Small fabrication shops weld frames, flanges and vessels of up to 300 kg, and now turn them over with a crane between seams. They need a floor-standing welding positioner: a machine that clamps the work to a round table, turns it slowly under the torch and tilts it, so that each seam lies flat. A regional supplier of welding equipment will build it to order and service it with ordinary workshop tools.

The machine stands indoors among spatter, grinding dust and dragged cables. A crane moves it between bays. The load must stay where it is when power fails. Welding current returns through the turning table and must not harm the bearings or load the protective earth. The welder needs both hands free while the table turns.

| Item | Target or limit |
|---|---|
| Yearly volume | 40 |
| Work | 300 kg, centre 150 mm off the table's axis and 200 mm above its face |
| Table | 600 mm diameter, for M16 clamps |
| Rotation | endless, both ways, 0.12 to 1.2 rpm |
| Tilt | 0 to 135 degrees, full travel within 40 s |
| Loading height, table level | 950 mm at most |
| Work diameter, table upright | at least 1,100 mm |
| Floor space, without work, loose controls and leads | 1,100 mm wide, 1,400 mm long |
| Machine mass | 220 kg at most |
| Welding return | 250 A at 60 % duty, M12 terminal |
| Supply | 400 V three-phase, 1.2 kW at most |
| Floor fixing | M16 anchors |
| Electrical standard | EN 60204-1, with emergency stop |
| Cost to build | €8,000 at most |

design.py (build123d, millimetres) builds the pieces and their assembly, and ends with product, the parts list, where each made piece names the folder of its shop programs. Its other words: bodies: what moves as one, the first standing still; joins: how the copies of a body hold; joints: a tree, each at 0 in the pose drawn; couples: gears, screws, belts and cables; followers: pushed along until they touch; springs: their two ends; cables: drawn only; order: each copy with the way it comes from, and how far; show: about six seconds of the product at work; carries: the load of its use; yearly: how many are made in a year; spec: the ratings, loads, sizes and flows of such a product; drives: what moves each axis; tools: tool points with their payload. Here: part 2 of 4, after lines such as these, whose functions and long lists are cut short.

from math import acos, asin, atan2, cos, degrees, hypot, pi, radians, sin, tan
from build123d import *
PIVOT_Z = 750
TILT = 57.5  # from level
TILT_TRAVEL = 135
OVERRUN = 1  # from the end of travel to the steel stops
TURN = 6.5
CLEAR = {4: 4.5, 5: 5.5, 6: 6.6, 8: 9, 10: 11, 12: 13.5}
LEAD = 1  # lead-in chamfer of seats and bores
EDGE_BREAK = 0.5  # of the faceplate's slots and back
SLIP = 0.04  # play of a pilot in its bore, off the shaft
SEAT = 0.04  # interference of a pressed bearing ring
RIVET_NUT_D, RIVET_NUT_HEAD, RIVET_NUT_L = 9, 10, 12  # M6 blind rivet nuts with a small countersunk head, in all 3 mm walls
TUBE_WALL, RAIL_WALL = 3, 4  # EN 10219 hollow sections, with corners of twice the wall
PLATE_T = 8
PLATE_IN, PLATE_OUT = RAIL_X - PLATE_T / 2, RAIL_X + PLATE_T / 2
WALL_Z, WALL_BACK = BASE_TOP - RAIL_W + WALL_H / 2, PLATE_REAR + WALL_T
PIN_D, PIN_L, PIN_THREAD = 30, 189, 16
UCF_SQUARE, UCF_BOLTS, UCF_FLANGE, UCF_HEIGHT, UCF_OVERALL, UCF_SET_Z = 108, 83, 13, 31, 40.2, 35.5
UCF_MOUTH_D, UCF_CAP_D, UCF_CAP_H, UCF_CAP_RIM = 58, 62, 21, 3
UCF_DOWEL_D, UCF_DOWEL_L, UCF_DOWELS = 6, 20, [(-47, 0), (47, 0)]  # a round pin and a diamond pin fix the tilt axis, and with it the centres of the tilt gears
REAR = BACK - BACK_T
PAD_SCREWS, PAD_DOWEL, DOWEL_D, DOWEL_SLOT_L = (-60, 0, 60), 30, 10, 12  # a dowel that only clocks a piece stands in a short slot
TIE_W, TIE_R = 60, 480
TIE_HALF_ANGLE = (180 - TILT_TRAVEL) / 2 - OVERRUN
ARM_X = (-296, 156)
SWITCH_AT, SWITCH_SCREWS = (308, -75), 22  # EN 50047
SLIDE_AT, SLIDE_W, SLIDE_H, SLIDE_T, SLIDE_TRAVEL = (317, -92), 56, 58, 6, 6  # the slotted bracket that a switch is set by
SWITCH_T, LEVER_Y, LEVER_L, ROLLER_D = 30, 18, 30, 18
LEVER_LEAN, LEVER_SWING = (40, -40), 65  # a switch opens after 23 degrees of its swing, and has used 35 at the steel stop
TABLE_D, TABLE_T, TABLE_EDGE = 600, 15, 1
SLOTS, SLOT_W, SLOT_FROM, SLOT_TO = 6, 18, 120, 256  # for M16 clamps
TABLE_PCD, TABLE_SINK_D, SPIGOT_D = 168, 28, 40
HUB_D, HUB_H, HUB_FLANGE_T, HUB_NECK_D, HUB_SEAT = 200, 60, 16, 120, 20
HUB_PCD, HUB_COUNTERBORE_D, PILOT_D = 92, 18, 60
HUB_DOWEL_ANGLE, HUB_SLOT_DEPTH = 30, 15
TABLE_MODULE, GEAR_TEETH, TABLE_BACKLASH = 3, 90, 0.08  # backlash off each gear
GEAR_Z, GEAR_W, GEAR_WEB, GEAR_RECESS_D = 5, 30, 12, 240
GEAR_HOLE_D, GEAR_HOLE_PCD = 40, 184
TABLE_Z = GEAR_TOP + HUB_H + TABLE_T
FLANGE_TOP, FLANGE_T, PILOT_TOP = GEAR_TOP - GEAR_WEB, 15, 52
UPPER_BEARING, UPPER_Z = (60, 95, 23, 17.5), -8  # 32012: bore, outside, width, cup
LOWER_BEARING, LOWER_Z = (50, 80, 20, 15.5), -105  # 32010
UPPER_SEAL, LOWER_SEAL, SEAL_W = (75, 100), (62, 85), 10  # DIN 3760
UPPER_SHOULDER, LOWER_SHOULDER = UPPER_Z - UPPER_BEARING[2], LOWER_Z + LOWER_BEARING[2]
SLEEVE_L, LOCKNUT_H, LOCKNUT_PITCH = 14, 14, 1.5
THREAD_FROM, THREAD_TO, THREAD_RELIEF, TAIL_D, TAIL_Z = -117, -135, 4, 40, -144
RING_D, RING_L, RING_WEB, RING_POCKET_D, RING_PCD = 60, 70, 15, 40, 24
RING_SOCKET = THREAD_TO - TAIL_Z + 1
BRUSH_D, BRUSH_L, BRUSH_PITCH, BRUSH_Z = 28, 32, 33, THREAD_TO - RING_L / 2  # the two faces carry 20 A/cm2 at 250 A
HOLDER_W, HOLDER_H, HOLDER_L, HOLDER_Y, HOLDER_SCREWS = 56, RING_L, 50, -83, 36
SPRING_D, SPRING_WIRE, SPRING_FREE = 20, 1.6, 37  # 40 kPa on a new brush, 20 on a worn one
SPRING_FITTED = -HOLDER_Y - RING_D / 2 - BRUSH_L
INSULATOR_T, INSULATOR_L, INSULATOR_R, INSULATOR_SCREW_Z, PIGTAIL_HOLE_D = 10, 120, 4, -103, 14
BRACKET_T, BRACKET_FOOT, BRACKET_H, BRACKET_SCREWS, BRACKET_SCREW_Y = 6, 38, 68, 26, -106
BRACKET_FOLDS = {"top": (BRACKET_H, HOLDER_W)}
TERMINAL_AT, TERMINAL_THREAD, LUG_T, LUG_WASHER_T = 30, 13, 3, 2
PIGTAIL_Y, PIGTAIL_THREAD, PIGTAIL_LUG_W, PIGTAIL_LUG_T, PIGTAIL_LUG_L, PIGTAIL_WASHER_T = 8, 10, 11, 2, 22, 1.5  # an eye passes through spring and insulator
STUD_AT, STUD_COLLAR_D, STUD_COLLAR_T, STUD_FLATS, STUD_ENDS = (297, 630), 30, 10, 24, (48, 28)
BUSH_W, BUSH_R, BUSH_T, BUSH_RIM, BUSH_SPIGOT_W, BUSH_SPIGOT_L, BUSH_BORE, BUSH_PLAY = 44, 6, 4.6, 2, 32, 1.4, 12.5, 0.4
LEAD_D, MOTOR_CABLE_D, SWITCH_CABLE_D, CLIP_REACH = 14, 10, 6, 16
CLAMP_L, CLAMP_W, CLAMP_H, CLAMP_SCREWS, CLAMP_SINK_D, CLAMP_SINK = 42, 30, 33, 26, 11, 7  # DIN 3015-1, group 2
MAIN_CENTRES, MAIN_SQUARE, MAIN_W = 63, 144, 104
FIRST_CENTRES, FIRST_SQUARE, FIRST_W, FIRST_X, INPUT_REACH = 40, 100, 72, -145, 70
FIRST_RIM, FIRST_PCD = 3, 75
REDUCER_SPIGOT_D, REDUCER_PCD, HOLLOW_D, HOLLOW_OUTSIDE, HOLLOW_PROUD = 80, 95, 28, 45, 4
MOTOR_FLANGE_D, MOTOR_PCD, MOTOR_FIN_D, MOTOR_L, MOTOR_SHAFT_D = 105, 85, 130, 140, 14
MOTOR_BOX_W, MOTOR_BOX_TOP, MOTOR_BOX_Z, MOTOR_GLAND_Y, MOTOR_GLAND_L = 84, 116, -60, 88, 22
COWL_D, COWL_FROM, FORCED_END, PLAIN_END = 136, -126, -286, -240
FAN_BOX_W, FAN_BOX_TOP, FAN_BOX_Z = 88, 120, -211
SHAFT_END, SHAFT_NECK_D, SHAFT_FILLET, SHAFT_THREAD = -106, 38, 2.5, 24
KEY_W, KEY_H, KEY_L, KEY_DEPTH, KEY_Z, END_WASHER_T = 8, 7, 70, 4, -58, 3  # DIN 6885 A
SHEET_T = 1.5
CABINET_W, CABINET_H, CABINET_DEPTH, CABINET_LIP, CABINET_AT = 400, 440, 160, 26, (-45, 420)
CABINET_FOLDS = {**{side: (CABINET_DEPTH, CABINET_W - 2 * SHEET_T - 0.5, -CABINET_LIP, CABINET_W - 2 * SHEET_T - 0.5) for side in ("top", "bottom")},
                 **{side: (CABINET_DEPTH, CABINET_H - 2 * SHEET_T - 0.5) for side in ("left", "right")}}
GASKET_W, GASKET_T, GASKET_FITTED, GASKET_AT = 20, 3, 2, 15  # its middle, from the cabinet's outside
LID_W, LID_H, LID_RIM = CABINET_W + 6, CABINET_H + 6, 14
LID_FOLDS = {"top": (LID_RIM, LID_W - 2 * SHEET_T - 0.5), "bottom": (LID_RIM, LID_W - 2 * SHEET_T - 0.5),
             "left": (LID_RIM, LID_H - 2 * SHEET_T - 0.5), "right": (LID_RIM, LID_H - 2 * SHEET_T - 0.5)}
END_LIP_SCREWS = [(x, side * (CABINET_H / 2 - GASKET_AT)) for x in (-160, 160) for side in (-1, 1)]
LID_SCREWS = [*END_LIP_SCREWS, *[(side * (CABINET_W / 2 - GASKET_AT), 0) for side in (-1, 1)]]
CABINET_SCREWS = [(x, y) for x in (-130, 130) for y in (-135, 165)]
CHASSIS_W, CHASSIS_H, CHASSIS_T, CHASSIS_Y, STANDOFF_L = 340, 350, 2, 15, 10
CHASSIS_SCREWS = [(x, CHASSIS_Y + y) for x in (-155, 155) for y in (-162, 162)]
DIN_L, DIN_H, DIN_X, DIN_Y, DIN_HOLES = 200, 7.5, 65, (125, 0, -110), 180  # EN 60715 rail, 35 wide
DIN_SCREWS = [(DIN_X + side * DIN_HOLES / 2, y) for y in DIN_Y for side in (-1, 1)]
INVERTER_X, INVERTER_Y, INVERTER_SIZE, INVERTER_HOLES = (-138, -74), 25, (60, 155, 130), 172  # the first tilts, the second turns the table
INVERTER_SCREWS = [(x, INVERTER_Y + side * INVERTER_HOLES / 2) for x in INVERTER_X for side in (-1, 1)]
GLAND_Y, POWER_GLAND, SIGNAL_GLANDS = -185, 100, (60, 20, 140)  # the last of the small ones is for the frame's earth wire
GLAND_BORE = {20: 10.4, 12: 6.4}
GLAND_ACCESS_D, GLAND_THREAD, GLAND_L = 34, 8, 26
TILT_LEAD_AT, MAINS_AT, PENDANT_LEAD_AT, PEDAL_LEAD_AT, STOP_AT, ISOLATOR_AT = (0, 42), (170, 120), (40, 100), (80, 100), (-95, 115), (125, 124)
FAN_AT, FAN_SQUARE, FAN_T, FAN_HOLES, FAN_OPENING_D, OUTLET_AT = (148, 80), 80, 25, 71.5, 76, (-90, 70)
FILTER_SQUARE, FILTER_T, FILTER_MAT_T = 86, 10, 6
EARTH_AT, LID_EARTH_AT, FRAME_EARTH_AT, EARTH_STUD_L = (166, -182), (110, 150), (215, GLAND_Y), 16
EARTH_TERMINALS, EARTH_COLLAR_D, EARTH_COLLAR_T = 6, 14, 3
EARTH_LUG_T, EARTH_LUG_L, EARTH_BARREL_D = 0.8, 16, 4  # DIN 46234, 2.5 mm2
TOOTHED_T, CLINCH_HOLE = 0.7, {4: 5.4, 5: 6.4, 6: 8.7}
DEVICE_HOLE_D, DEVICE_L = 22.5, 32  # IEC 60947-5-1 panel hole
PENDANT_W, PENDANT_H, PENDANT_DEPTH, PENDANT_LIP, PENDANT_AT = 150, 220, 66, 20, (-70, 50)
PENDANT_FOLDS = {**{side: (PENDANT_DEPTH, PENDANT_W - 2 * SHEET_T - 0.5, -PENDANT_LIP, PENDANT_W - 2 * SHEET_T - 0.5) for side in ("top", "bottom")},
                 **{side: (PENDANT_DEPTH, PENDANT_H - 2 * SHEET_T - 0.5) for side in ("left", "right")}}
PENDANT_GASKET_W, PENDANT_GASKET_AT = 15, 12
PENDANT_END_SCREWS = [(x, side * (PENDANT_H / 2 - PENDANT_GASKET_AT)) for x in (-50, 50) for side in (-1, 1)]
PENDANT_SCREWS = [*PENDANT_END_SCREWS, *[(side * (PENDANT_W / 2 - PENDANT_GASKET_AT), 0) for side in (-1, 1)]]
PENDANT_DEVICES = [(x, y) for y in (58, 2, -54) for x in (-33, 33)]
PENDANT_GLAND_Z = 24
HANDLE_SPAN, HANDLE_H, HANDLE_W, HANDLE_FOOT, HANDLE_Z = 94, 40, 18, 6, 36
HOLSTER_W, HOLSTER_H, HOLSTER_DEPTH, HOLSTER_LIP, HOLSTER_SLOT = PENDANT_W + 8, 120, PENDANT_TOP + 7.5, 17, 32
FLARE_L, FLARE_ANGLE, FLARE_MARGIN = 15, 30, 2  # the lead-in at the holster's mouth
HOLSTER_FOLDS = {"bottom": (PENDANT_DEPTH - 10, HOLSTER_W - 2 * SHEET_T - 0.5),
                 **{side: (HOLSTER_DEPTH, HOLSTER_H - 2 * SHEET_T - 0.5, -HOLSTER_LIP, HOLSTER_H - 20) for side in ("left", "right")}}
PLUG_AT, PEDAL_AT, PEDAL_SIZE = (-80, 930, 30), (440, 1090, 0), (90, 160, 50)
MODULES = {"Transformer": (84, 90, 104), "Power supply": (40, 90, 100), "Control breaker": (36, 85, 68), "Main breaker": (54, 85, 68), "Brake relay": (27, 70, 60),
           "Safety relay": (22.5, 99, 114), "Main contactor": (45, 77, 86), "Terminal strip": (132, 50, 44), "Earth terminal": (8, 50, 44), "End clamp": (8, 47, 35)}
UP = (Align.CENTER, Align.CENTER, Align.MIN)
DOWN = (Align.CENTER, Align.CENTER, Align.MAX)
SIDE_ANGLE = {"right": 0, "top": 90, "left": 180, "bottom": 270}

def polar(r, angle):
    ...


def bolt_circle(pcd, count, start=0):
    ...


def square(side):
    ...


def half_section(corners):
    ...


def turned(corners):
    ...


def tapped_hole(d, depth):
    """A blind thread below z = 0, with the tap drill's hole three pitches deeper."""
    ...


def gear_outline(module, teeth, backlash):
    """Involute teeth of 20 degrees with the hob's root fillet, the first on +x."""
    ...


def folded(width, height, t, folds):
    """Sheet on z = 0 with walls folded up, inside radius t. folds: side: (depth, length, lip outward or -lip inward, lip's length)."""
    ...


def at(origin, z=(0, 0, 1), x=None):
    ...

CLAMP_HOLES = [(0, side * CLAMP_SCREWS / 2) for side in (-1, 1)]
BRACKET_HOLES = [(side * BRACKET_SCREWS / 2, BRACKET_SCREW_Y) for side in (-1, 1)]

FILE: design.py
SPINDLE_SECTION = [
    (0, TAIL_Z), ((TAIL_D - SLIP) / 2, TAIL_Z, LEAD), ((TAIL_D - SLIP) / 2, THREAD_TO), (LOWER_BEARING[0] / 2, THREAD_TO, LOCKNUT_PITCH), (LOWER_BEARING[0] / 2, THREAD_FROM),
    (LOWER_BEARING[0] / 2 - 1.2, THREAD_FROM), (LOWER_BEARING[0] / 2 - 1.2, THREAD_FROM + THREAD_RELIEF), (LOWER_BEARING[0] / 2, THREAD_FROM + THREAD_RELIEF),
    (LOWER_BEARING[0] / 2, LOWER_SHOULDER + 4), (UPPER_BEARING[0] / 2 - 2, LOWER_SHOULDER + 10), (UPPER_BEARING[0] / 2 - 2, UPPER_SHOULDER - 5), ((UPPER_BEARING[0] + SEAT) / 2, UPPER_SHOULDER - 1),
    ((UPPER_BEARING[0] + SEAT) / 2, UPPER_Z), (UPPER_SEAL[0] / 2, UPPER_Z, LEAD), (UPPER_SEAL[0] / 2, FLANGE_TOP - FLANGE_T), (HUB_NECK_D / 2, FLANGE_TOP - FLANGE_T, LEAD),
    (HUB_NECK_D / 2, FLANGE_TOP, LEAD), ((PILOT_D - SLIP) / 2, FLANGE_TOP), ((PILOT_D - SLIP) / 2, PILOT_TOP, LEAD), ((SPIGOT_D - SLIP) / 2, PILOT_TOP),
    ((SPIGOT_D - SLIP) / 2, TABLE_Z, LEAD / 2), (0, TABLE_Z)]
HUB_HOLES, HUB_DOWEL = bolt_circle(HUB_PCD, 6), polar(HUB_PCD / 2, HUB_DOWEL_ANGLE)
RING_HOLES, RING_THREAD = bolt_circle(RING_PCD, 3), 12


def make_spindle():
    """The tail is threaded M50 x 1.5 for the locknut."""
    with BuildPart() as spindle:
        revolve(half_section(SPINDLE_SECTION), Axis.Z)
        with Locations(*[(x, y, FLANGE_TOP) for x, y in HUB_HOLES]):  # M10
            Hole(10 / 2, FLANGE_T)
        with Locations((*HUB_DOWEL, FLANGE_TOP)):
            Hole(DOWEL_D / 2, FLANGE_T)
        with Locations(*[at((x, y, TAIL_Z), (0, 0, -1)) for x, y in RING_HOLES]):
            add(tapped_hole(6, RING_THREAD), mode=Mode.SUBTRACT)
    return spindle.part


SLEEVE_SECTION = [(LOWER_BEARING[0] / 2 + 0.05, 0, LEAD / 2), (LOWER_SEAL[0] / 2, 0, LEAD), (LOWER_SEAL[0] / 2, SLEEVE_L, LEAD / 2), (LOWER_BEARING[0] / 2 + 0.05, SLEEVE_L, LEAD / 2)]


def make_seal_sleeve():
    with BuildPart() as sleeve:
        revolve(half_section(SLEEVE_SECTION), Axis.Z)
    return sleeve.part


GEAR_R = TABLE_MODULE * (GEAR_TEETH + 2) / 2
GEAR_SECTION = [(PILOT_D / 2, GEAR_W - GEAR_WEB, LEAD), (GEAR_RECESS_D / 2 - 4, GEAR_W - GEAR_WEB), (GEAR_RECESS_D / 2, GEAR_W - GEAR_WEB - 4), (GEAR_RECESS_D / 2, 0, LEAD),
                (GEAR_R, 0, LEAD), (GEAR_R, GEAR_W, LEAD), (PILOT_D / 2, GEAR_W, LEAD)]
GEAR_HOLES = bolt_circle(GEAR_HOLE_PCD, 8)


def make_table_gear():
    """Centred by its bore on the spindle's pilot, and clocked by the dowel in a radial slot."""
    with BuildPart() as gear:
        revolve(half_section(GEAR_SECTION), Axis.Z)
        with Locations(*HUB_HOLES):
            Hole(CLEAR[10] / 2)
        with BuildSketch():
            with Locations(HUB_DOWEL):
                SlotOverall(DOWEL_SLOT_L, DOWEL_D, rotation=HUB_DOWEL_ANGLE)
        extrude(amount=GEAR_W, mode=Mode.SUBTRACT)
        with Locations(*GEAR_HOLES):
            Hole(GEAR_HOLE_D / 2)
        extrude(gear_outline(TABLE_MODULE, GEAR_TEETH, TABLE_BACKLASH), GEAR_W, dir=(0, 0, 1), mode=Mode.INTERSECT)
    return gear.part


HUB_SECTION = [(PILOT_D / 2, 0, LEAD), (HUB_NECK_D / 2, 0, LEAD), (HUB_NECK_D / 2, HUB_H - HUB_FLANGE_T - 4), (HUB_NECK_D / 2 + 4, HUB_H - HUB_FLANGE_T),
               (HUB_D / 2, HUB_H - HUB_FLANGE_T, LEAD), (HUB_D / 2, HUB_H, LEAD), (PILOT_D / 2, HUB_H, LEAD)]
TABLE_HOLES = bolt_circle(TABLE_PCD, SLOTS, 180 / SLOTS)


def make_hub():
    """Centred and clocked like the gear; its slot is blind."""
    with BuildPart() as hub:
        revolve(half_section(HUB_SECTION), Axis.Z)
        with Locations(*[(x, y, HUB_H) for x, y in HUB_HOLES]):
            CounterBoreHole(CLEAR[10] / 2, HUB_COUNTERBORE_D / 2, HUB_H - HUB_SEAT)
        with BuildSketch():
            with Locations(HUB_DOWEL):
                SlotOverall(DOWEL_SLOT_L, DOWEL_D, rotation=HUB_DOWEL_ANGLE)
        extrude(amount=HUB_SLOT_DEPTH, mode=Mode.SUBTRACT)
        with Locations(*TABLE_HOLES):  # M12
            Hole(12 / 2)
    return hub.part


def make_faceplate():
    with BuildPart() as plate:
        with BuildSketch():
            Circle(TABLE_D / 2)
            with PolarLocations((SLOT_FROM + SLOT_TO) / 2, SLOTS):
                SlotOverall(SLOT_TO - SLOT_FROM, SLOT_W, mode=Mode.SUBTRACT)
        extrude(amount=TABLE_T)
        back, *_, face = plate.faces().sort_by(Axis.Z)
        chamfer([*back.edges(), *face.inner_wires().edges()], EDGE_BREAK)
        chamfer(plate.faces().sort_by(Axis.Z)[-1].outer_wire().edges(), TABLE_EDGE)
        with Locations((0, 0, TABLE_T)):
            CounterSinkHole(SPIGOT_D / 2, SPIGOT_D / 2 + LEAD / 2, counter_sink_angle=90)
        with Locations(*[(x, y, TABLE_T) for x, y in TABLE_HOLES]):
            CounterSinkHole(CLEAR[12] / 2, TABLE_SINK_D / 2, counter_sink_angle=90)
    return plate.part


# ======== Welding return

RING_SECTION = [(0, -RING_SOCKET - RING_WEB), (RING_POCKET_D / 2, -RING_SOCKET - RING_WEB), (RING_POCKET_D / 2, -RING_L, LEAD), (RING_D / 2, -RING_L, LEAD),
                (RING_D / 2, 0, LEAD), (TAIL_D / 2, 0, LEAD), (TAIL_D / 2, -RING_SOCKET), (0, -RING_SOCKET)]


def make_current_ring():
    with BuildPart() as ring:
        revolve(half_section(RING_SECTION), Axis.Z)
        with Locations(*RING_HOLES):
            Hole(CLEAR[6] / 2)
    return ring.part


BRUSH_HOLES = [(0, side * BRUSH_PITCH / 2) for side in (-1, 1)]
PIGTAIL_HOLES = [(-HOLDER_W / 2, side * PIGTAIL_Y, TERMINAL_AT) for side in (-1, 1)]
HOLDER_HOLES, HOLDER_THREAD = [(side * HOLDER_SCREWS / 2, 0) for side in (-1, 1)], 12


def make_brush_holder():
    """z points at the current ring."""
    with BuildPart() as holder:
        Box(HOLDER_W, HOLDER_H, HOLDER_L, align=UP)
        with Locations(*[at((x, y, 0), (0, 0, -1)) for x, y in BRUSH_HOLES]):
            CounterSinkHole(BRUSH_D / 2, BRUSH_D / 2 + LEAD / 2, counter_sink_angle=90)
        with Locations(*[at((x, y, 0), (0, 0, -1)) for x, y in HOLDER_HOLES]):
            add(tapped_hole(5, HOLDER_THREAD), mode=Mode.SUBTRACT)
        with Locations(at((HOLDER_W / 2, 0, TERMINAL_AT), (1, 0, 0))):
            add(tapped_hole(8, TERMINAL_THREAD), mode=Mode.SUBTRACT)
        with Locations(*[at(place, (-1, 0, 0)) for place in PIGTAIL_HOLES]):
            add(tapped_hole(6, PIGTAIL_THREAD), mode=Mode.SUBTRACT)
    return holder.part


INSULATOR_HOLES = [(side * BRACKET_SCREWS / 2, BRUSH_Z - INSULATOR_SCREW_Z) for side in (-1, 1)]


def make_insulator():
    with BuildPart() as insulator:
        with BuildSketch():
            with Locations((0, (HOLDER_H - INSULATOR_L) / 2)):
                RectangleRounded(HOLDER_W, INSULATOR_L, INSULATOR_R)
        extrude(amount=-INSULATOR_T)
        for places, d in ((BRUSH_HOLES, PIGTAIL_HOLE_D), (HOLDER_HOLES, CLEAR[5]), (INSULATOR_HOLES, CLEAR[6])):
            with Locations(*places):
                Hole(d / 2)
    return insulator.part


BRACKET_Y = HOLDER_Y + BRACKET_T - BRACKET_FOOT / 2
BRACKET_THREADS = [(side * BRACKET_SCREWS / 2, BRACKET_FOOT / 2, REAR - INSULATOR_SCREW_Z) for side in (-1, 1)]


def make_brush_bracket():
    with BuildPart() as bracket:
        add(folded(HOLDER_W, BRACKET_FOOT, BRACKET_T, BRACKET_FOLDS))
        with Locations(*[(x, y - BRACKET_Y) for x, y in BRACKET_HOLES]):
            Hole(CLEAR[6] / 2)
        with Locations(*[at(place, (0, 1, 0)) for place in BRACKET_THREADS]):  # M6
            Hole(6 / 2, BRACKET_T)
    return bracket.part


def make_brush_spring():
    with BuildPart() as spring:
        Cylinder(SPRING_D / 2, SPRING_FITTED, align=UP)
        Hole(SPRING_D / 2 - SPRING_WIRE)
    return spring.part


STUD_SECTION = [(0, -STUD_ENDS[0]), (6, -STUD_ENDS[0], 1.2), (6, 0), (STUD_COLLAR_D / 2, 0, LEAD / 2), (STUD_COLLAR_D / 2, STUD_COLLAR_T, LEAD / 2),
                (4.8, STUD_COLLAR_T), (4.8, STUD_COLLAR_T + 3), (6, STUD_COLLAR_T + 3), (6, STUD_COLLAR_T + STUD_ENDS[1], 1.2), (0, STUD_COLLAR_T + STUD_ENDS[1])]


def make_return_stud():
    """M12 at both ends; the collar's flats lie in the outer bush's groove, and take a spanner."""
    with BuildPart() as stud:
        revolve(half_section(STUD_SECTION), Axis.Z)
        Box(2 * STUD_COLLAR_D, STUD_FLATS, 2 * sum(STUD_ENDS), mode=Mode.INTERSECT)
    return stud.part


def make_stud_bush():
    """One on each side of the rear wall keeps the welding current out of the frame, its bearings and its earth wire; spigot and groove keep the stud from turning."""
    with BuildPart() as bush:
        with BuildSketch():
            RectangleRounded(BUSH_W, BUSH_W, BUSH_R)
        extrude(amount=BUSH_T + BUSH_RIM)
        with BuildSketch():
            RectangleRounded(BUSH_SPIGOT_W, BUSH_SPIGOT_W, BUSH_R)
        extrude(amount=-BUSH_SPIGOT_L)
        with Locations((0, 0, BUSH_T)):
            Box(BUSH_W, STUD_FLATS + BUSH_PLAY, BUSH_RIM, align=UP, mode=Mode.SUBTRACT)
        Hole(BUSH_BORE / 2)
    return bush.part


# ======== Cabinet and pendant

def cabinet_wall(side, along, depth):
    """A place on the outside of one of the cabinet's walls."""
    x, y = polar(1, SIDE_ANGLE[side])
    if side in ("left", "right"):
        return at((x * CABINET_W / 2, along, depth), (x, 0, 0), (0, 0, 1))
    return at((along, y * CABINET_H / 2, depth), (0, y, 0), (0, 0, 1))


def make_cabinet():
    """Its corners are welded tight; its two folded lips and two welded ones give the lid's gasket a closed land."""
    with BuildPart() as cabinet:
        add(folded(CABINET_W, CABINET_H, SHEET_T, CABINET_FOLDS))
        for places, d in ((CABINET_SCREWS, CLEAR[6]), (CHASSIS_SCREWS, CLINCH_HOLE[6]), ([EARTH_AT], 6), ([(POWER_GLAND, GLAND_Y)], 20.5), ([(x, GLAND_Y) for x in SIGNAL_GLANDS], 12.5)):
            with Locations(*places):
                Hole(d / 2, SHEET_T)
        with Locations(*[(x, y, CABINET_DEPTH) for x, y in END_LIP_SCREWS]):
            Hole(CLINCH_HOLE[5] / 2, SHEET_T)
        with Locations(*[cabinet_wall("bottom", *place) for place in (TILT_LEAD_AT, MAINS_AT, PENDANT_LEAD_AT)]):
            Hole(20.5 / 2, SHEET_T)
        with Locations(cabinet_wall("bottom", *PEDAL_LEAD_AT)):
            Hole(12.5 / 2, SHEET_T)
        with Locations(cabinet_wall("top", *STOP_AT), cabinet_wall("right", *ISOLATOR_AT)):
            Hole(DEVICE_HOLE_D / 2, SHEET_T)
        with BuildSketch(Plane(cabinet_wall("left", *FAN_AT)), Plane(cabinet_wall("right", *OUTLET_AT))):  # each under a filter
            Circle(FAN_OPENING_D / 2)
            with Locations(*square(FAN_HOLES)):
                Circle(CLEAR[4] / 2)
        extrude(amount=-SHEET_T, mode=Mode.SUBTRACT)
    return cabinet.part


def side_lip(height, reach, screw_at, d):
    """Origin on the outside of the box's wall, level with its mouth."""
    with BuildPart() as lip:
        with BuildSketch():
            with Locations((-SHEET_T, 0)):
                Rectangle(reach - SHEET_T, height - 2 * reach, align=(Align.MAX, Align.CENTER))
            with Locations((-screw_at, 0)):
                Circle(CLINCH_HOLE[d] / 2, mode=Mode.SUBTRACT)
        extrude(amount=-SHEET_T)
    return lip.part


def make_cabinet_lip():
    return side_lip(CABINET_H, CABINET_LIP, GASKET_AT, 5)


def make_cabinet_lid():
    with BuildPart() as lid:
        add(folded(LID_W, LID_H, SHEET_T, LID_FOLDS))
        with Locations(*LID_SCREWS):
            Hole(CLEAR[5] / 2)
        with Locations(LID_EARTH_AT):
            Hole(6 / 2)
    return lid.part


def make_mounting_plate():
    with BuildPart() as plate:
        with BuildSketch():
            with Locations((0, CHASSIS_Y)):
                RectangleRounded(CHASSIS_W, CHASSIS_H, 5)
        extrude(amount=CHASSIS_T)
        with Locations(*CHASSIS_SCREWS):
            Hole(CLEAR[6] / 2)
        with Locations(*DIN_SCREWS, *INVERTER_SCREWS):
            Hole(CLINCH_HOLE[4] / 2)
    return plate.part


PENDANT_GLAND = at((0, -PENDANT_H / 2, PENDANT_GLAND_Z), (0, -1, 0))
PENDANT_HANDLE = at((0, PENDANT_H / 2, HANDLE_Z), (0, 1, 0), (1, 0, 0))
HANDLE_SCREWS = [(side * HANDLE_SPAN / 2, 0) for side in (-1, 1)]


def make_pendant_case():
    """Its corners are welded tight; its two folded lips and two welded ones give the face's gasket a closed land."""
    with BuildPart() as case:
        add(folded(PENDANT_W, PENDANT_H, SHEET_T, PENDANT_FOLDS))
        with Locations(*[(x, y, PENDANT_DEPTH) for x, y in PENDANT_END_SCREWS]):
            Hole(CLINCH_HOLE[4] / 2, SHEET_T)
        with Locations(PENDANT_GLAND):
            Hole(20.5 / 2, SHEET_T)
        with Locations(*[PENDANT_HANDLE * Pos(place) for place in HANDLE_SCREWS]):
            Hole(CLINCH_HOLE[5] / 2, SHEET_T)
    return case.part


def make_pendant_lip():
    return side_lip(PENDANT_H, PENDANT_LIP, PENDANT_GASKET_AT, 4)


def make_pendant_face():
    with BuildPart() as face:
        with BuildSketch():
            RectangleRounded(PENDANT_W, PENDANT_H, 3)
        extrude(amount=SHEET_T)
        with Locations(*PENDANT_DEVICES):
            Hole(DEVICE_HOLE_D / 2)
        with Locations(*PENDANT_SCREWS):
            Hole(CLEAR[4] / 2)
    return face.part


def flare(width):
    """An ear of sheet that runs on along y from a face on x = 0, and leans out toward +x."""
    with BuildPart() as ear:
        with BuildSketch(Plane.XZ):
            Rectangle(SHEET_T, width, align=(Align.MAX, Align.CENTER))
        revolve(axis=Axis((SHEET_T, 0, 0), (0, 0, -1)), revolution_arc=FLARE_ANGLE)
        with Locations(Pos(SHEET_T, 0) * Rot(0, 0, -FLARE_ANGLE) * Pos(-SHEET_T, 0)):
            Box(SHEET_T, FLARE_L, width, align=(Align.MAX, Align.MIN, Align.CENTER))
    return ear.part


WALL_EAR_W, LIP_EAR_W = HOLSTER_DEPTH - 4 * SHEET_T - 2 * FLARE_MARGIN, HOLSTER_LIP - 2 * SHEET_T - FLARE_MARGIN


def holster_pocket():
    with BuildPart() as holster:
        add(folded(HOLSTER_W, HOLSTER_H, SHEET_T, HOLSTER_FOLDS))
        with BuildSketch(Plane.XZ.offset(HOLSTER_H / 2)):
            with Locations((0, SHEET_T + PENDANT_GLAND_Z + HOLSTER_DEPTH / 2)):
                SlotCenterToCenter(HOLSTER_DEPTH, HOLSTER_SLOT, rotation=90)
        extrude(amount=-SHEET_T, mode=Mode.SUBTRACT)
    return holster.part


def make_pendant_holster():
    """The pendant drops in between four flared ears; its gland and lead pass through the slot in the floor."""
    _, wall_l, _, lip_l = HOLSTER_FOLDS["right"]
    with BuildPart() as holster:
        add(holster_pocket())
        with Locations(*[Pos(side * HOLSTER_W / 2, wall_l / 2, HOLSTER_DEPTH / 2) * Rot(0, 90 - side * 90, 0) for side in (-1, 1)]):
            add(flare(WALL_EAR_W))
        with Locations(*[Pos(side * (HOLSTER_W / 2 - HOLSTER_LIP + LIP_EAR_W / 2), lip_l / 2, HOLSTER_DEPTH) * Rot(0, -90, 0) for side in (-1, 1)]):
            add(flare(LIP_EAR_W))
    return holster.part


# ======== Bought: fasteners

HEXAGON = {4: (7, 2.8, 3.2), 6: (10, 4, 5.2), 8: (13, 5.3, 6.8), 10: (16, 6.4, 8.4), 12: (18, 7.5, 10.8)}  # across flats, bolt head, nut
SOCKET = {4: (7, 3), 5: (8.5, 4), 6: (10, 5), 8: (13, 6), 10: (16, 8), 12: (18, 8)}  # head, key


def socket_screw(corners, key, depth):
    with BuildPart() as screw:
        revolve(half_section(corners), Axis.Z)
        with BuildSketch(Plane.XY.offset(corners[-1][1])):
            RegularPolygon(key / 2, 6, major_radius=False)
        extrude(amount=-depth, mode=Mode.SUBTRACT)
    return screw.part


def make_cap_screw(d, length):
    head, key = SOCKET[d]
    return socket_screw([(0, -length), (d / 2, -length, 0.5), (d / 2, 0), (head / 2, 0), (head / 2, d, d / 10), (0, d)], key, 0.55 * d)


def make_button_screw(d, length):
    head = {4: 7.6, 5: 9.5, 6: 10.5, 10: 17.5}[d]
    return socket_screw([(0, -length), (d / 2, -length, 0.5), (d / 2, 0), (head / 2, 0), (head / 2, 0.08 * d), (0.42 * head, 0.3 * d), (0.42 * d, 0.55 * d), (0, 0.55 * d)], d * 0.65, 0.35 * d)


def make_countersunk_screw(d, length):
    return socket_screw([(0, -length), (d / 2, -length, 1.2), (d / 2, -0.62 * d), (1.12 * d, 0), (0, 0)], SOCKET[d][1], 0.44 * d)


def make_set_screw(d, length):
    return socket_screw([(0, -length), (d / 2, -length, 0.6), (d / 2, 0), (0, 0)], d / 2, 0.39 * length)

def make_hex_bolt(d, length):
    flats, head, _ = HEXAGON[d]
    with BuildPart() as bolt:
        with BuildSketch():
            RegularPolygon(flats / 2, 6, major_radius=False)
        extrude(amount=head)
        revolve(half_section([(0, -length), (d / 2, -length, 0.6), (d / 2, 0), (0, 0)]), Axis.Z)
    return bolt.part


def make_nut(d, flats=None, height=None):
    with BuildPart() as nut:
        with BuildSketch():
            RegularPolygon((flats or HEXAGON[d][0]) / 2, 6, major_radius=False)
            Circle(d / 2, mode=Mode.SUBTRACT)
        extrude(amount=height or HEXAGON[d][2])
    return nut.part


def make_nylon_nut(d, height):
    flats, _, hexagon = HEXAGON[d]
    with BuildPart() as nut:
        add(make_nut(d))
        revolve(half_section([(d / 2, hexagon), (0.47 * flats, hexagon), (0.4 * flats, height), (d / 2, height)]), Axis.Z)
    return nut.part


def make_rivet_nut():
    """As set, with its bulge behind the wall."""
    r, head, behind = RIVET_NUT_D / 2, RIVET_NUT_HEAD / 2, -TUBE_WALL
    return turned([(3, -RIVET_NUT_L), (r, -RIVET_NUT_L, 0.5), (r, behind - 1.5), (r + 1.5, behind - 1.5, 0.5), (r + 1.5, behind), (r, behind), (r, r - head), (head, 0), (3.5, 0), (3.5, behind - 2), (3, behind - 2)])


def make_wing_nut():
    with BuildPart() as nut:
        Cone(12, 9.6, 15.6, align=UP)
        with BuildSketch(Plane.XZ):
            Polygon((-9, 5.6), (9, 5.6), (30, 27.6), (26, 31.2), (9, 15.6), (-9, 15.6), (-26, 31.2), (-30, 27.6), align=None)
        extrude(amount=2.4, both=True)
        Hole(6)
    return nut.part


def make_washer(bore, outside, t):
    return turned([(bore / 2, 0), (outside / 2, 0), (outside / 2, t), (bore / 2, t)])


def make_dowel(d, length):
    return turned([(0, 0), (d / 2, 0, d / 10), (d / 2, length, d / 10), (0, length)])


def make_frame_stud():
    """Its collar is welded to the frame, and gives the earth wire a bare face."""
    tip = EARTH_COLLAR_T + EARTH_STUD_L
    return turned([(0, 0), (EARTH_COLLAR_D / 2, 0), (EARTH_COLLAR_D / 2, EARTH_COLLAR_T), (3, EARTH_COLLAR_T), (3, tip, 0.6), (0, tip)])


def make_clinch_nut(d, body):
    return turned([(d / 2, -0.9), (CLINCH_HOLE[d] / 2, -0.9), (CLINCH_HOLE[d] / 2, 0), (body / 2, 0), (body / 2, 2), (d / 2, 2)])


def make_key():
    with BuildPart() as key:
        with BuildSketch():
            SlotOverall(KEY_L, KEY_W)
        extrude(amount=KEY_H)
    return key.part


# ======== Bought: bearings and seals

def make_flange_bearing():
    mouth = UCF_MOUTH_D / 2
    with BuildPart() as housing:
        with BuildSketch():
            RectangleRounded(UCF_SQUARE, UCF_SQUARE, 12.5)
        extrude(amount=UCF_FLANGE)
        revolve(half_section([(0, 0), (42, 0), (42, UCF_FLANGE), (39, UCF_HEIGHT, 3), (0, UCF_HEIGHT)]), Axis.Z)
        with Locations(at((0, -38, 21), (0, -1, 0))):  # grease nipple
            Cylinder(3.5, 12, align=UP)
        revolve(half_section([(0, 0), (mouth, 0), (mouth, 8), (21, 8), (21, 13), (26, 13), (26, 23), (21, 23), (21, UCF_HEIGHT - 5), (mouth + 0.6, UCF_HEIGHT - 5),
                              (mouth + 0.6, UCF_HEIGHT - 2), (mouth, UCF_HEIGHT - 2), (mouth, UCF_HEIGHT), (0, UCF_HEIGHT)]), Axis.Z, mode=Mode.SUBTRACT)
        with Locations(*square(UCF_BOLTS)):
            Hole(12 / 2)
        with Locations(*UCF_DOWELS):
            Hole(UCF_DOWEL_D / 2)
    return housing.part


def make_bearing_cap():
    """A dome; its bead snaps into the groove in the housing's mouth."""
    mouth, r = UCF_MOUTH_D / 2 - 0.05, UCF_CAP_D / 2
    inner_foot, outer_foot, inner_top, outer_top = (mouth - 1.2, UCF_CAP_RIM), (r, UCF_CAP_RIM), (0, UCF_CAP_H - 2), (0, UCF_CAP_H)
    with BuildPart() as cap:
        with BuildSketch(Plane.XZ):
            with BuildLine():
                Polyline(inner_foot, (mouth - 1.2, -4.5), (mouth - 0.3, -4.5), (mouth + 0.5, -2.05), (mouth, -2.05), (mouth, 0), (r, 0), outer_foot)
                TangentArc(outer_top, outer_foot, tangent=(1, 0))
                Line(outer_top, inner_top)
                TangentArc(inner_top, inner_foot, tangent=(1, 0))
            make_face()
        revolve(axis=Axis.Z)
    return cap.part


def make_flange_insert():
    with BuildPart() as ring:
        revolve(half_section([(PIN_D / 2, 2.1, LEAD), (20.9, 2.1), (20.9, 13.05), (25.95, 13.05), (25.95, 22.95), (20.9, 22.95), (20.9, UCF_OVERALL), (PIN_D / 2, UCF_OVERALL, LEAD / 2)]), Axis.Z)
        with Locations(at((0, 0, UCF_SET_Z), (1, 0, 0))):
            Cylinder(6 / 2, PIN_D, align=UP, mode=Mode.SUBTRACT)
    return ring.part


def make_bearing_cup(bore, outside, width, cup):
    return turned([(outside / 2 - 6.5, 0), (outside / 2, 0, LEAD), (outside / 2, cup), (outside / 2 - 2, cup)])


def make_bearing_cone(bore, outside, width, cup):
    """With its rollers and cage."""
    return turned([(bore / 2, 0, LEAD / 2), (bore / 2 + 4, 0), (bore / 2 + 4, 1), (outside / 2 - 6.53 + 4.5 / cup, 1), (outside / 2 - 2.03, cup), (bore / 2 + 8, cup + 2), (bore / 2 + 8, width), (bore / 2, width, LEAD)])


def make_seal(bore, outside):
    return turned([(bore / 2, 0), (bore / 2 + 3, 0), (bore / 2 + 3, SEAL_W - 3), (outside / 2 - 3, SEAL_W - 3), (outside / 2 - 3, 0), (outside / 2, 0, LEAD), (outside / 2, SEAL_W), (bore / 2 + 1, SEAL_W), (bore / 2, 3)])


def make_locknut():
    with BuildPart() as nut:
        revolve(half_section([(25, 0), (35, 0, 4), (35, LOCKNUT_H, LEAD), (25, LOCKNUT_H)]), Axis.Z)
        with PolarLocations(35, 4):
            Box(5, 6, LOCKNUT_H, align=UP, mode=Mode.SUBTRACT)
    return nut.part


# ======== Bought: gearmotors; the worms and wheels are drawn to their pitch circles

MAIN_WORM = at((0, -MAIN_CENTRES, -MAIN_W / 2), (-1, 0, 0), (0, 1, 0))
MOTOR_FACE = at((FIRST_X, -MAIN_CENTRES - INPUT_REACH, -MAIN_W / 2 - FIRST_CENTRES), (0, 1, 0), (1, 0, 0))


def make_reducer_case():
    half, first, hub = MAIN_SQUARE / 2, FIRST_SQUARE / 2, HOLLOW_OUTSIDE / 2 + 0.05
    with BuildPart() as case:
        with BuildSketch(Plane.XY.offset(-MAIN_W / 2)):
            with Locations((0, -15)):
                RectangleRounded(MAIN_SQUARE - 12, MAIN_SQUARE + 18, 24)
        extrude(amount=MAIN_W / 2 - 14, both=True)
        Cylinder(57, MAIN_W, align=DOWN)
        revolve(half_section([(0, 0), ((REDUCER_SPIGOT_D - SLIP) / 2, 0), ((REDUCER_SPIGOT_D - SLIP) / 2, HOLLOW_PROUD - 1, LEAD / 2), (0, HOLLOW_PROUD - 1)]), Axis.Z)
        with BuildSketch(*[Plane.XY.offset(-MAIN_W / 2 + z - 2) for z in (-40, -20, 0, 20, 40)]):  # cooling ribs and feet
            with Locations((0, -15)):
                RectangleRounded(MAIN_SQUARE, MAIN_SQUARE + 30, 10)
        extrude(amount=4)
        with Locations(MAIN_WORM):
            add(turned([(0, -half - 4), (28, -half - 4, 2), (28, -half), (36, -half), (36, half + 8), (30, half + 8), (30, -FIRST_X - FIRST_W / 2 - 8),
                        (44, -FIRST_X - FIRST_W / 2 - 8), (44, -FIRST_X + FIRST_W / 2 + FIRST_RIM + 1, 1), (0, -FIRST_X + FIRST_W / 2 + FIRST_RIM + 1)]))
        with BuildSketch(Plane.YZ.offset(FIRST_X)):
            with Locations((-MAIN_CENTRES, -MAIN_W / 2 - 11)):
                RectangleRounded(FIRST_SQUARE - 10, FIRST_SQUARE + 12, 14)
        extrude(amount=FIRST_W / 2 - 4, both=True)
        with BuildSketch(*[Plane.YZ.offset(FIRST_X + x - 2) for x in (-34, -17, 0, 17, 34)]):
            with Locations((-MAIN_CENTRES, -MAIN_W / 2 - 11)):
                RectangleRounded(FIRST_SQUARE, FIRST_SQUARE + 22, 8)
        extrude(amount=4)
        with BuildSketch(Plane.YZ.offset(FIRST_X - FIRST_W / 2)):  # rim and ribs round the pockets of the first stage's outer face
            with Locations((-MAIN_CENTRES, -MAIN_W / 2 - 11)):
                RectangleRounded(FIRST_SQUARE, FIRST_SQUARE + 22, 8)
                RectangleRounded(FIRST_SQUARE - 8, FIRST_SQUARE + 14, 4, mode=Mode.SUBTRACT)
                with GridLocations(FIRST_SQUARE / 2, 0, 2, 1):
                    Rectangle(3, FIRST_SQUARE + 16)
        extrude(amount=-FIRST_RIM)
        with Locations(*[MAIN_WORM * Pos(x, y, FIRST_W / 2 - FIRST_X + FIRST_RIM + 1) for x, y in bolt_circle(FIRST_PCD, 4, 45)]):  # heads of its cover's screws
            add(make_cap_screw(6, 2))
        with Locations(MOTOR_FACE):
            add(turned([(0, 0), (MOTOR_FLANGE_D / 2, 0), (MOTOR_FLANGE_D / 2, 8), (33, 8), (27, INPUT_REACH - first + 6), (0, INPUT_REACH - first + 6)]))
            with Locations(*[(x, y, 8) for x, y in bolt_circle(MOTOR_PCD, 4, 45)]):  # heads of the motor's bolts
                add(make_hex_bolt(6, 4))
            add(turned([(0, 0), (12.55, 0), (12.55, 34), (12, 34), (12, INPUT_REACH + 25), (7.55, INPUT_REACH + 25), (7.55, INPUT_REACH + 40), (0, INPUT_REACH + 40)]), mode=Mode.SUBTRACT)
        with Locations(MAIN_WORM):
            add(turned([(0, -half + 4), (10.05, -half + 4), (10.05, -45), (20, -45), (20, 45), (10.05, 45), (10.05, -FIRST_X - 14), (36, -FIRST_X - 14), (36, -FIRST_X + 14),
                        (10.05, -FIRST_X + 14), (10.05, -FIRST_X + 32), (0, -FIRST_X + 32)]), mode=Mode.SUBTRACT)
        revolve(half_section([(0, -MAIN_W), (hub, -MAIN_W), (hub, -MAIN_W / 2 - 26.05), (56, -MAIN_W / 2 - 26.05), (56, -MAIN_W / 2 + 26.05), (hub, -MAIN_W / 2 + 26.05),
                              (hub, HOLLOW_PROUD), (0, HOLLOW_PROUD)]), Axis.Z, mode=Mode.SUBTRACT)
        with Locations(*bolt_circle(REDUCER_PCD, 4, 45)):  # M8
            Cylinder(8 / 2, 18, align=DOWN, mode=Mode.SUBTRACT)
    return case.part


def make_output_wheel():
    middle, end, hub = -MAIN_W / 2, -MAIN_W - HOLLOW_PROUD, HOLLOW_OUTSIDE / 2
    with BuildPart() as wheel:
        revolve(half_section([(HOLLOW_D / 2, end, LEAD / 2), (hub, end), (hub, middle - 26), (26, middle - 26), (26, middle - 12), (50, middle - 12), (50, middle + 12), (26, middle + 12),
                              (26, middle + 26), (hub, middle + 26), (hub, HOLLOW_PROUD), (HOLLOW_D / 2, HOLLOW_PROUD, SHAFT_FILLET)]), Axis.Z)
        Box(HOLLOW_D / 2 + 3.3, KEY_W, 3 * MAIN_W, align=(Align.MIN, Align.CENTER, Align.CENTER), mode=Mode.SUBTRACT)
    return wheel.part


def make_middle_shaft():
    """The main worm, with the first stage's wheel."""
    return turned([(0, -MAIN_SQUARE / 2 + 4.05), (10, -MAIN_SQUARE / 2 + 4.05), (10, -30), (12.5, -30), (12.5, 30), (10, 30), (10, -FIRST_X - 9), (31, -FIRST_X - 9), (31, -FIRST_X + 9),
                   (10, -FIRST_X + 9), (10, -FIRST_X + 31.95), (0, -FIRST_X + 31.95)])


def make_input_worm():
    return turned([(MOTOR_SHAFT_D / 2, 2), (12.5, 2), (12.5, 33.95), (8.5, 33.95), (8.5, INPUT_REACH + 20), (7.5, INPUT_REACH + 20), (7.5, INPUT_REACH + 39.95), (0, INPUT_REACH + 39.95), (0, 31), (MOTOR_SHAFT_D / 2, 31)])


def terminal_box(width, bottom, top):
    """Stands along y, with a seam under its screwed lid."""
    with BuildPart() as box:
        for start, end, inset in ((bottom, top - 38, 3), (top - 38, top - 36, 5), (top - 36, top, 0)):
            with BuildSketch(Plane.ZX.offset(start)):
                RectangleRounded(width - inset, width - inset, 9)
            extrude(amount=end - start)
        fillet(box.edges().group_by(Axis.Y)[-1], 4)
        with Locations(*[at((x, top, z), (0, 1, 0)) for x, z in square(width - 20)]):
            Hole(4, 2)
        with Locations(*[at((x, top - 2, z), (0, 1, 0)) for x, z in square(width - 20)]):
            add(make_button_screw(4, 0.8))
    return box.part


def make_motor():
    """Origin on the flange; the terminal box is on +y."""
    with BuildPart() as motor:
        revolve(half_section([(7.55, 0), (MOTOR_FLANGE_D / 2, 0), (MOTOR_FLANGE_D / 2, -9), (44, -9), (44, -14), (56, -16), (56, -26), (52, -26), (52, -122), (56, -122), (56, -MOTOR_L), (7.55, -MOTOR_L),
                              (7.55, -128), (48, -128), (48, -20), (7.55, -20)]), Axis.Z)
        with BuildSketch(Plane.XY.offset(-26)):
            with PolarLocations((MOTOR_FIN_D + 100) / 4, 21, 127.5, 285, endpoint=True):
                Rectangle((MOTOR_FIN_D - 100) / 2, 2.5)
        extrude(amount=-96)
        with BuildSketch(Plane.XY.offset(-122), Plane.XY.offset(-14)):  # lugs of the end shields
            with PolarLocations(COWL_D / 2 - 8.2, 4, 45):
                Circle(7)
        extrude(amount=-14)
        with Locations(*[(x, y, z) for x, y in bolt_circle(COWL_D - 16.4, 4, 45) for z in (-122, -14)]):  # heads of their screws
            add(make_cap_screw(5, 2))
        with Locations((0, 0, MOTOR_BOX_Z)):
            add(terminal_box(MOTOR_BOX_W, 49, MOTOR_BOX_TOP))
        with Locations(at((-MOTOR_BOX_W / 2 + 3, MOTOR_GLAND_Y, MOTOR_BOX_Z), (-1, 0, 0)), at((0, MOTOR_GLAND_Y, MOTOR_BOX_Z - MOTOR_BOX_W / 2 + 3), (0, 0, -1))):
            add(turned([(0, 0), (12, 0), (12, 9), (10, 9), (10, 12), (12, 12), (12, MOTOR_GLAND_L + 3, 4), (0, MOTOR_GLAND_L + 3)]))
    return motor.part


def make_motor_stator():
    return turned([(31.3, -109), (34, -109), (34, -125, 3), (45, -125, 3), (45, -109), (48, -109), (48, -39), (45, -39), (45, -23, 3), (34, -23, 3), (34, -39), (31.3, -39)])


def make_motor_rotor():
    """Shaft, cage rotor and brake disc."""
    return turned([(0, -215), (7.5, -215), (7.5, -MOTOR_L - 10), (40, -MOTOR_L - 10), (40, -MOTOR_L - 2), (7.5, -MOTOR_L - 2), (7.5, -109), (31, -109), (31, -39), (7.5, -39), (7.5, 0), (MOTOR_SHAFT_D / 2, 0),
                   (MOTOR_SHAFT_D / 2, 30), (0, 30)])


def make_brake():
    return turned([(43, 0), (51, 0), (51, -45, 2), (12, -45), (12, -10.2), (43, -10.2)])


def make_impeller(bore):
    with BuildPart() as impeller:
        Cylinder(24, 20, align=UP)
        with PolarLocations(40, 7):
            Box(36, 2, 20, align=UP)
        Hole(bore / 2)
    return impeller.part


def cowl_shell(end):
    with BuildPart() as cowl:
        with Locations((0, 0, COWL_FROM)):
            Cylinder(COWL_D / 2, COWL_FROM - end, align=DOWN)
        fillet(cowl.edges().sort_by(Axis.Z)[0], 8)
        offset(amount=-1.2, openings=cowl.faces().sort_by(Axis.Z)[-1])
        with Locations(*[at((*polar(COWL_D / 2 - 0.2, angle), COWL_FROM - 6), (*polar(1, angle), 0)) for angle in range(45, 360, 90)]):  # heads of its screws
            add(make_button_screw(4, 0.8))
        with BuildSketch(Plane.XY.offset(end)):  # grille
            with Locations(*[(x, y) for x in range(-55, 56, 11) for y in range(-55, 56, 11) if 12 < hypot(x, y) < 52]):
                Rectangle(8, 8)
        extrude(amount=1.2, mode=Mode.SUBTRACT)
    return cowl.part


def make_plain_cowl():
    return cowl_shell(PLAIN_END)


def make_fan_cowl():
    """Forced cooling: the fan's own motor stands on the grille."""
    with BuildPart() as cowl:
        add(cowl_shell(FORCED_END))
        revolve(half_section([(0, FORCED_END), (11, FORCED_END), (11, FORCED_END + 4), (28, FORCED_END + 6), (28, FORCED_END + 34), (4, FORCED_END + 34), (4, FORCED_END + 56), (0, FORCED_END + 56)]), Axis.Z)
        with Locations((0, 0, FAN_BOX_Z)):
            add(terminal_box(FAN_BOX_W, COWL_D / 2 - 1, FAN_BOX_TOP))
        with BuildSketch(Plane.XY.offset(FAN_BOX_Z + 34)):  # rating plate
            Circle(COWL_D / 2 + 0.8)
            Circle(COWL_D / 2 - 0.5, mode=Mode.SUBTRACT)
            Polygon((0, 0), polar(COWL_D, 142), polar(COWL_D, 178), align=None, mode=Mode.INTERSECT)
        extrude(amount=-60)
    return cowl.part


# ======== Bought: electrical parts

def make_brush():
    """Its face is ground to the ring."""
    with BuildPart() as brush:
        Cylinder((BRUSH_D - 0.1) / 2, BRUSH_L + 4, align=UP)
        with Locations((0, 0, BRUSH_L + RING_D / 2)):
            Cylinder(RING_D / 2, 2 * BRUSH_D, rotation=(90, 0, 0), mode=Mode.SUBTRACT)
    return brush.part


def make_lug(d):
    with BuildPart() as lug:
        with BuildSketch():
            Circle(11)
            Rectangle(24, 16, align=(Align.MIN, Align.CENTER))
        extrude(amount=LUG_T)
        with Locations(at((20, 0, 8), (1, 0, 0))):
            Cylinder(7.5, 26, align=UP)
        Hole((d + 0.5) / 2)
    return lug.part


def make_pigtail_lug():
    with BuildPart() as lug:
        with BuildSketch():
            Circle(PIGTAIL_LUG_W / 2)
            Rectangle(14, 8, align=(Align.MIN, Align.CENTER))
        extrude(amount=PIGTAIL_LUG_T)
        with Locations(at((10, 0, 4.2), (1, 0, 0))):
            Cylinder(4, PIGTAIL_LUG_L - 10, align=UP)
        Hole(6.5 / 2)
    return lug.part


def make_earth_lug():
    with BuildPart() as lug:
        with BuildSketch():
            Circle(PIGTAIL_LUG_W / 2)
            Rectangle(EARTH_LUG_L - 3, EARTH_BARREL_D - 1, align=(Align.MIN, Align.CENTER))
        extrude(amount=EARTH_LUG_T)
        with Locations(at((EARTH_LUG_L, 0, EARTH_BARREL_D / 2 + 0.2), (1, 0, 0))):
            Cylinder(EARTH_BARREL_D / 2, 5, align=DOWN)
        Hole(6.5 / 2)
    return lug.part


def make_clamp_half(bore):
    """The cable runs along x; two halves close on it."""
    with BuildPart() as half:
        Box(CLAMP_W, CLAMP_L, CLAMP_H / 2, align=UP)
        fillet(half.edges().filter_by(Axis.Z), 4)
        with Locations(*[at((side * CLAMP_W / 2, 0, CLAMP_H / 2), (side, 0, 0)) for side in (-1, 1)]):
            CounterSinkHole(bore / 2, bore / 2 + LEAD, counter_sink_angle=60)
        with Locations(*[at((x, y, 0), (0, 0, -1)) for x, y in CLAMP_HOLES]):
            CounterBoreHole(CLEAR[6] / 2, CLAMP_SINK_D / 2, CLAMP_SINK)
    return half.part


def make_clip(d):
    with BuildPart() as clip:
        with BuildSketch(Plane.XZ):
            with Locations((CLIP_REACH, d / 2 + 2)):
                Circle(d / 2 + 2)
            with Locations((-7, 0)):
                Rectangle(CLIP_REACH + 7, 2, align=(Align.MIN, Align.MIN))
            with Locations((CLIP_REACH, d / 2 + 2)):
                Circle(d / 2 + 0.2, mode=Mode.SUBTRACT)
        extrude(amount=6.5, both=True)
        Hole(CLEAR[6] / 2)
    return clip.part


def make_limit_switch():
    """Origin between its screws; the head points along y."""
    with BuildPart() as switch:
        with BuildSketch():
            with Locations((0, -20)):
                RectangleRounded(31, 60, 3)
            with Locations((0, LEVER_Y - 3)):
                RectangleRounded(24, 24, 3)
        extrude(amount=SWITCH_T)
        with Locations(at((0, 0, SWITCH_T / 2), (0, 1, 0))):
            add(turned([(0, -68), (9, -68, 2), (9, 0), (0, 0)]))
        with Locations((0, LEVER_Y, SWITCH_T)):
            Hole(8.1 / 2, 16)
        with Locations(*[(side * SWITCH_SCREWS / 2, 0) for side in (-1, 1)]):
            Hole(4.3 / 2)
    return switch.part


def make_switch_lever():
    """Origin on its shaft, at the head's face; the roller is drawn fast to it."""
    with BuildPart() as lever:
        with BuildSketch(Plane.XY.offset(0.05)):
            with Locations((0, LEVER_L / 2)):
                SlotCenterToCenter(LEVER_L, 11, rotation=90)
        extrude(amount=4)
        with Locations((0, 0, 1)):
            Cylinder(4, 16, align=DOWN)
        with Locations((0, LEVER_L)):
            add(turned([(0, -9), (ROLLER_D / 2, -9, 1), (ROLLER_D / 2, -1, 1), (4, -1), (4, 1), (0, 1)]))
    return lever.part


def make_gland(d):
    with BuildPart() as gland:
        with BuildSketch():
            RegularPolygon(d / 2 + 2, 6, major_radius=False)
        extrude(amount=4)
        revolve(half_section([(0, -GLAND_THREAD), (d / 2, -GLAND_THREAD), (d / 2, 8), (d / 2 + 2, 8), (d / 2 + 2, GLAND_L, 3), (0, GLAND_L)]), Axis.Z)
        Hole(GLAND_BORE[d] / 2)
    return gland.part


def make_din_rail():
    with BuildPart() as rail:
        with BuildSketch(Plane.YZ):
            Polygon((0, 0), (13.5, 0), (13.5, DIN_H - 1), (17.5, DIN_H - 1), (17.5, DIN_H), (12.5, DIN_H), (12.5, 1), (0, 1), align=None)
            mirror(about=Plane.YZ)
        extrude(amount=DIN_L / 2, both=True)
        with GridLocations(DIN_HOLES, 0, 2, 1):
            Hole(CLEAR[4] / 2)
    return rail.part


def make_module(name):
    """Stands on the rail's flanges; a row of terminal screws lies along each shoulder."""
    width, height, depth = MODULES[name]
    with BuildPart() as module:
        with Locations((0, 0, -3)):
            Box(width, height, depth - 9, align=UP)
            Box(width, height - 36, depth + 3, align=UP)
        with BuildSketch(Plane.YZ):  # two sprung catches snap under the flanges
            Polygon((0, 0), (17.5, 0), (17.5, -1), (17, -1), (17.5, -3), (0, -3), align=None)
            with Locations((16.5, 0), (19, -3)):
                Rectangle(1, 16, align=(Align.MIN, Align.MIN))
            mirror(about=Plane.YZ)
        extrude(amount=width / 2, both=True, mode=Mode.SUBTRACT)
        with Locations((0, 0, depth - 12)):
            with GridLocations(12, height - 18, max(int(width // 13), 1), 2):
                Cylinder(3, 5, align=DOWN, mode=Mode.SUBTRACT)
        if "breaker" in name:
            with Locations((0, 6, depth)):
                Box(width - 8, 8, 9, align=UP)
    return module.part


def make_inverter():
    width, height, depth = INVERTER_SIZE
    with BuildPart() as inverter:
        Box(width, height, depth, align=UP)
        chamfer(inverter.edges().group_by(Axis.Z)[-1], 3)
        Box(width, height + 30, 3, align=UP)
        with Locations((0, 0, 6)):  # heat sink
            with GridLocations(8, 0, 7, 1):
                Box(5, height, 26, align=UP, mode=Mode.SUBTRACT)
        with Locations((0, 35, depth)):  # keypad
            Box(50, 45, 2, align=UP)
        with GridLocations(0, INVERTER_HOLES, 1, 2):
            Hole(CLEAR[4] / 2)
    return inverter.part


def make_cabinet_fan():
    with BuildPart() as fan:
        with BuildSketch():
            RectangleRounded(FAN_SQUARE, FAN_SQUARE, 4)
            Circle(FAN_OPENING_D / 2, mode=Mode.SUBTRACT)
            Circle(16)
            with PolarLocations(27, 7):
                Rectangle(24, 2)
        extrude(amount=FAN_T)
        with Locations(*square(FAN_HOLES)):
            Hole(CLEAR[4] / 2)
    return fan.part


def make_air_filter():
    """A grille whose louvres fall outward, toward +y; the mat lies in its back."""
    with BuildPart() as grille:
        with BuildSketch():
            RectangleRounded(FILTER_SQUARE, FILTER_SQUARE, 5)
        extrude(amount=FILTER_T)
        Cylinder(FAN_OPENING_D / 2 + 3, FILTER_MAT_T, align=UP, mode=Mode.SUBTRACT)
        with BuildSketch(Plane.XY.offset(FILTER_MAT_T)):
            with GridLocations(0, 7, 1, 8):
                Rectangle(56, 4)
        extrude(amount=FILTER_T, dir=(0, 1, 1), mode=Mode.SUBTRACT)
        with Locations(*square(FAN_HOLES)):
            Hole(CLEAR[4] / 2)
    return grille.part


def make_filter_mat():
    with BuildPart() as mat:
        Cylinder(FAN_OPENING_D / 2 + 3, FILTER_MAT_T, align=UP)
    return mat.part


def strip_gasket(width, height, strip, screws, d):
    """Four lengths of strip, butted at the corners and punched for the screws; drawn at its free thickness."""
    with BuildPart() as gasket:
        with BuildSketch():
            Rectangle(width + strip, height + strip)
            Rectangle(width - strip, height - strip, mode=Mode.SUBTRACT)
        extrude(amount=GASKET_T)
        with Locations(*screws):
            Hole(CLEAR[d] / 2)
    return gasket.part


def make_lid_gasket():
    return strip_gasket(CABINET_W - 2 * GASKET_AT, CABINET_H - 2 * GASKET_AT, GASKET_W, LID_SCREWS, 5)


def make_pendant_gasket():
    return strip_gasket(PENDANT_W - 2 * PENDANT_GASKET_AT, PENDANT_H - 2 * PENDANT_GASKET_AT, PENDANT_GASKET_W, PENDANT_SCREWS, 4)


def make_pendant_handle():
    with BuildPart() as handle:
        with BuildSketch(Plane.XZ) as bow:
            Rectangle(HANDLE_SPAN + HANDLE_W, HANDLE_H, align=(Align.CENTER, Align.MIN))
            Rectangle(HANDLE_SPAN - HANDLE_W, HANDLE_H - 10, align=(Align.CENTER, Align.MIN), mode=Mode.SUBTRACT)
            fillet(bow.vertices().filter_by_position(Axis.Y, 1, HANDLE_H), 10)
        extrude(amount=HANDLE_W / 2, both=True)
        with Locations(*[(x, y, HANDLE_H) for x, y in HANDLE_SCREWS]):
            CounterBoreHole(CLEAR[5] / 2, 10 / 2, HANDLE_H - HANDLE_FOOT)
    return handle.part


def make_foot_switch():
    """Origin on the floor, under its cable entry; the treadle is drawn fast to its base."""
    width, length, height = PEDAL_SIZE
    with BuildPart() as pedal:
        with BuildSketch(Plane.YZ):
            Polygon((0, 0), (length, 0), (length, height / 2), (40, height), (0, height), align=None)
        extrude(amount=width / 2, both=True)
        fillet(pedal.edges().filter_by(Axis.Z), 10)
        with Locations(at((0, 0, height / 2), (0, -1, 0))):
            add(turned([(0, 0), (9, 0), (9, 20, 3), (0, 20)]))
    return pedal.part


def make_device(kind):
    """A 22 mm panel device; the panel's face is z = 0."""
    with BuildPart() as device:
        revolve(half_section([(0, -DEVICE_L), (11, -DEVICE_L), (11, 0), (15, 0), (15, 6, 1), (0, 6)]), Axis.Z)
        with Locations((0, 0, 6)):
            if kind == "mushroom":
                add(turned([(0, 0), (10, 0), (10, 12), (20, 12), (20, 24, 5), (0, 24)]))
            elif kind == "lever":
                Cylinder(12, 5, align=UP)
                Box(7, 28, 18, align=UP)
            elif kind == "knob":
                Cone(12, 10, 18, align=UP)
            elif kind == "display":
                Box(52, 32, 8, align=UP)
            else:
                Cylinder(10, 3, align=UP)
    return device.part


def make_isolator():
    with BuildPart() as isolator:
        Box(50, 50, 52, align=UP)
        Cylinder(11, DEVICE_L, align=UP, mode=Mode.SUBTRACT)
    return isolator.part


def make_plug():
    return turned([(0, 0), (12, 0), (16, 25), (26, 35), (26, 90), (30, 90), (30, 100), (24, 100), (24, 137), (21, 137), (21, 102), (0, 102)])


# ======== Places

X, Y, Z = (1, 0, 0), (0, 1, 0), (0, 0, 1)
MINUS_X, MINUS_Y, MINUS_Z = (-1, 0, 0), (0, -1, 0), (0, 0, -1)
OVER = Rot(180, 0, 0)
PIVOT = Pos(0, 0, PIVOT_Z)
CRADLE = PIVOT * Rot(TILT, 0, 0)
TABLE = CRADLE * Rot(0, 0, TURN)
NEAR_PLATE = PIVOT * at((-PLATE_OUT, 0, 0), X, Y)
TIE = PIVOT * Rot(-OVERRUN - TIE_HALF_ANGLE, 0, 0) * Pos(0, TIE_R, 0)
ARMS = [PIVOT * Rot(-OVERRUN, 0, 0) * at((ARM_X[0], 0, 0), X, Y), PIVOT * Rot(TILT_TRAVEL + OVERRUN, 0, 0) * at((ARM_X[1], 0, 0), MINUS_X, MINUS_Y)]
SLIDES = [arm * Pos(0, 0, PLATE_T) for arm in ARMS]
SWITCHES = [slide * Pos(*SWITCH_AT, SLIDE_T) for slide in SLIDES]
LEVERS = [switch * Pos(0, LEVER_Y, SWITCH_T) * Rot(0, 0, lean) for switch, lean in zip(SWITCHES, LEVER_LEAN)]
REAR_WALL = at((0, WALL_BACK, WALL_Z), MINUS_Y, X)
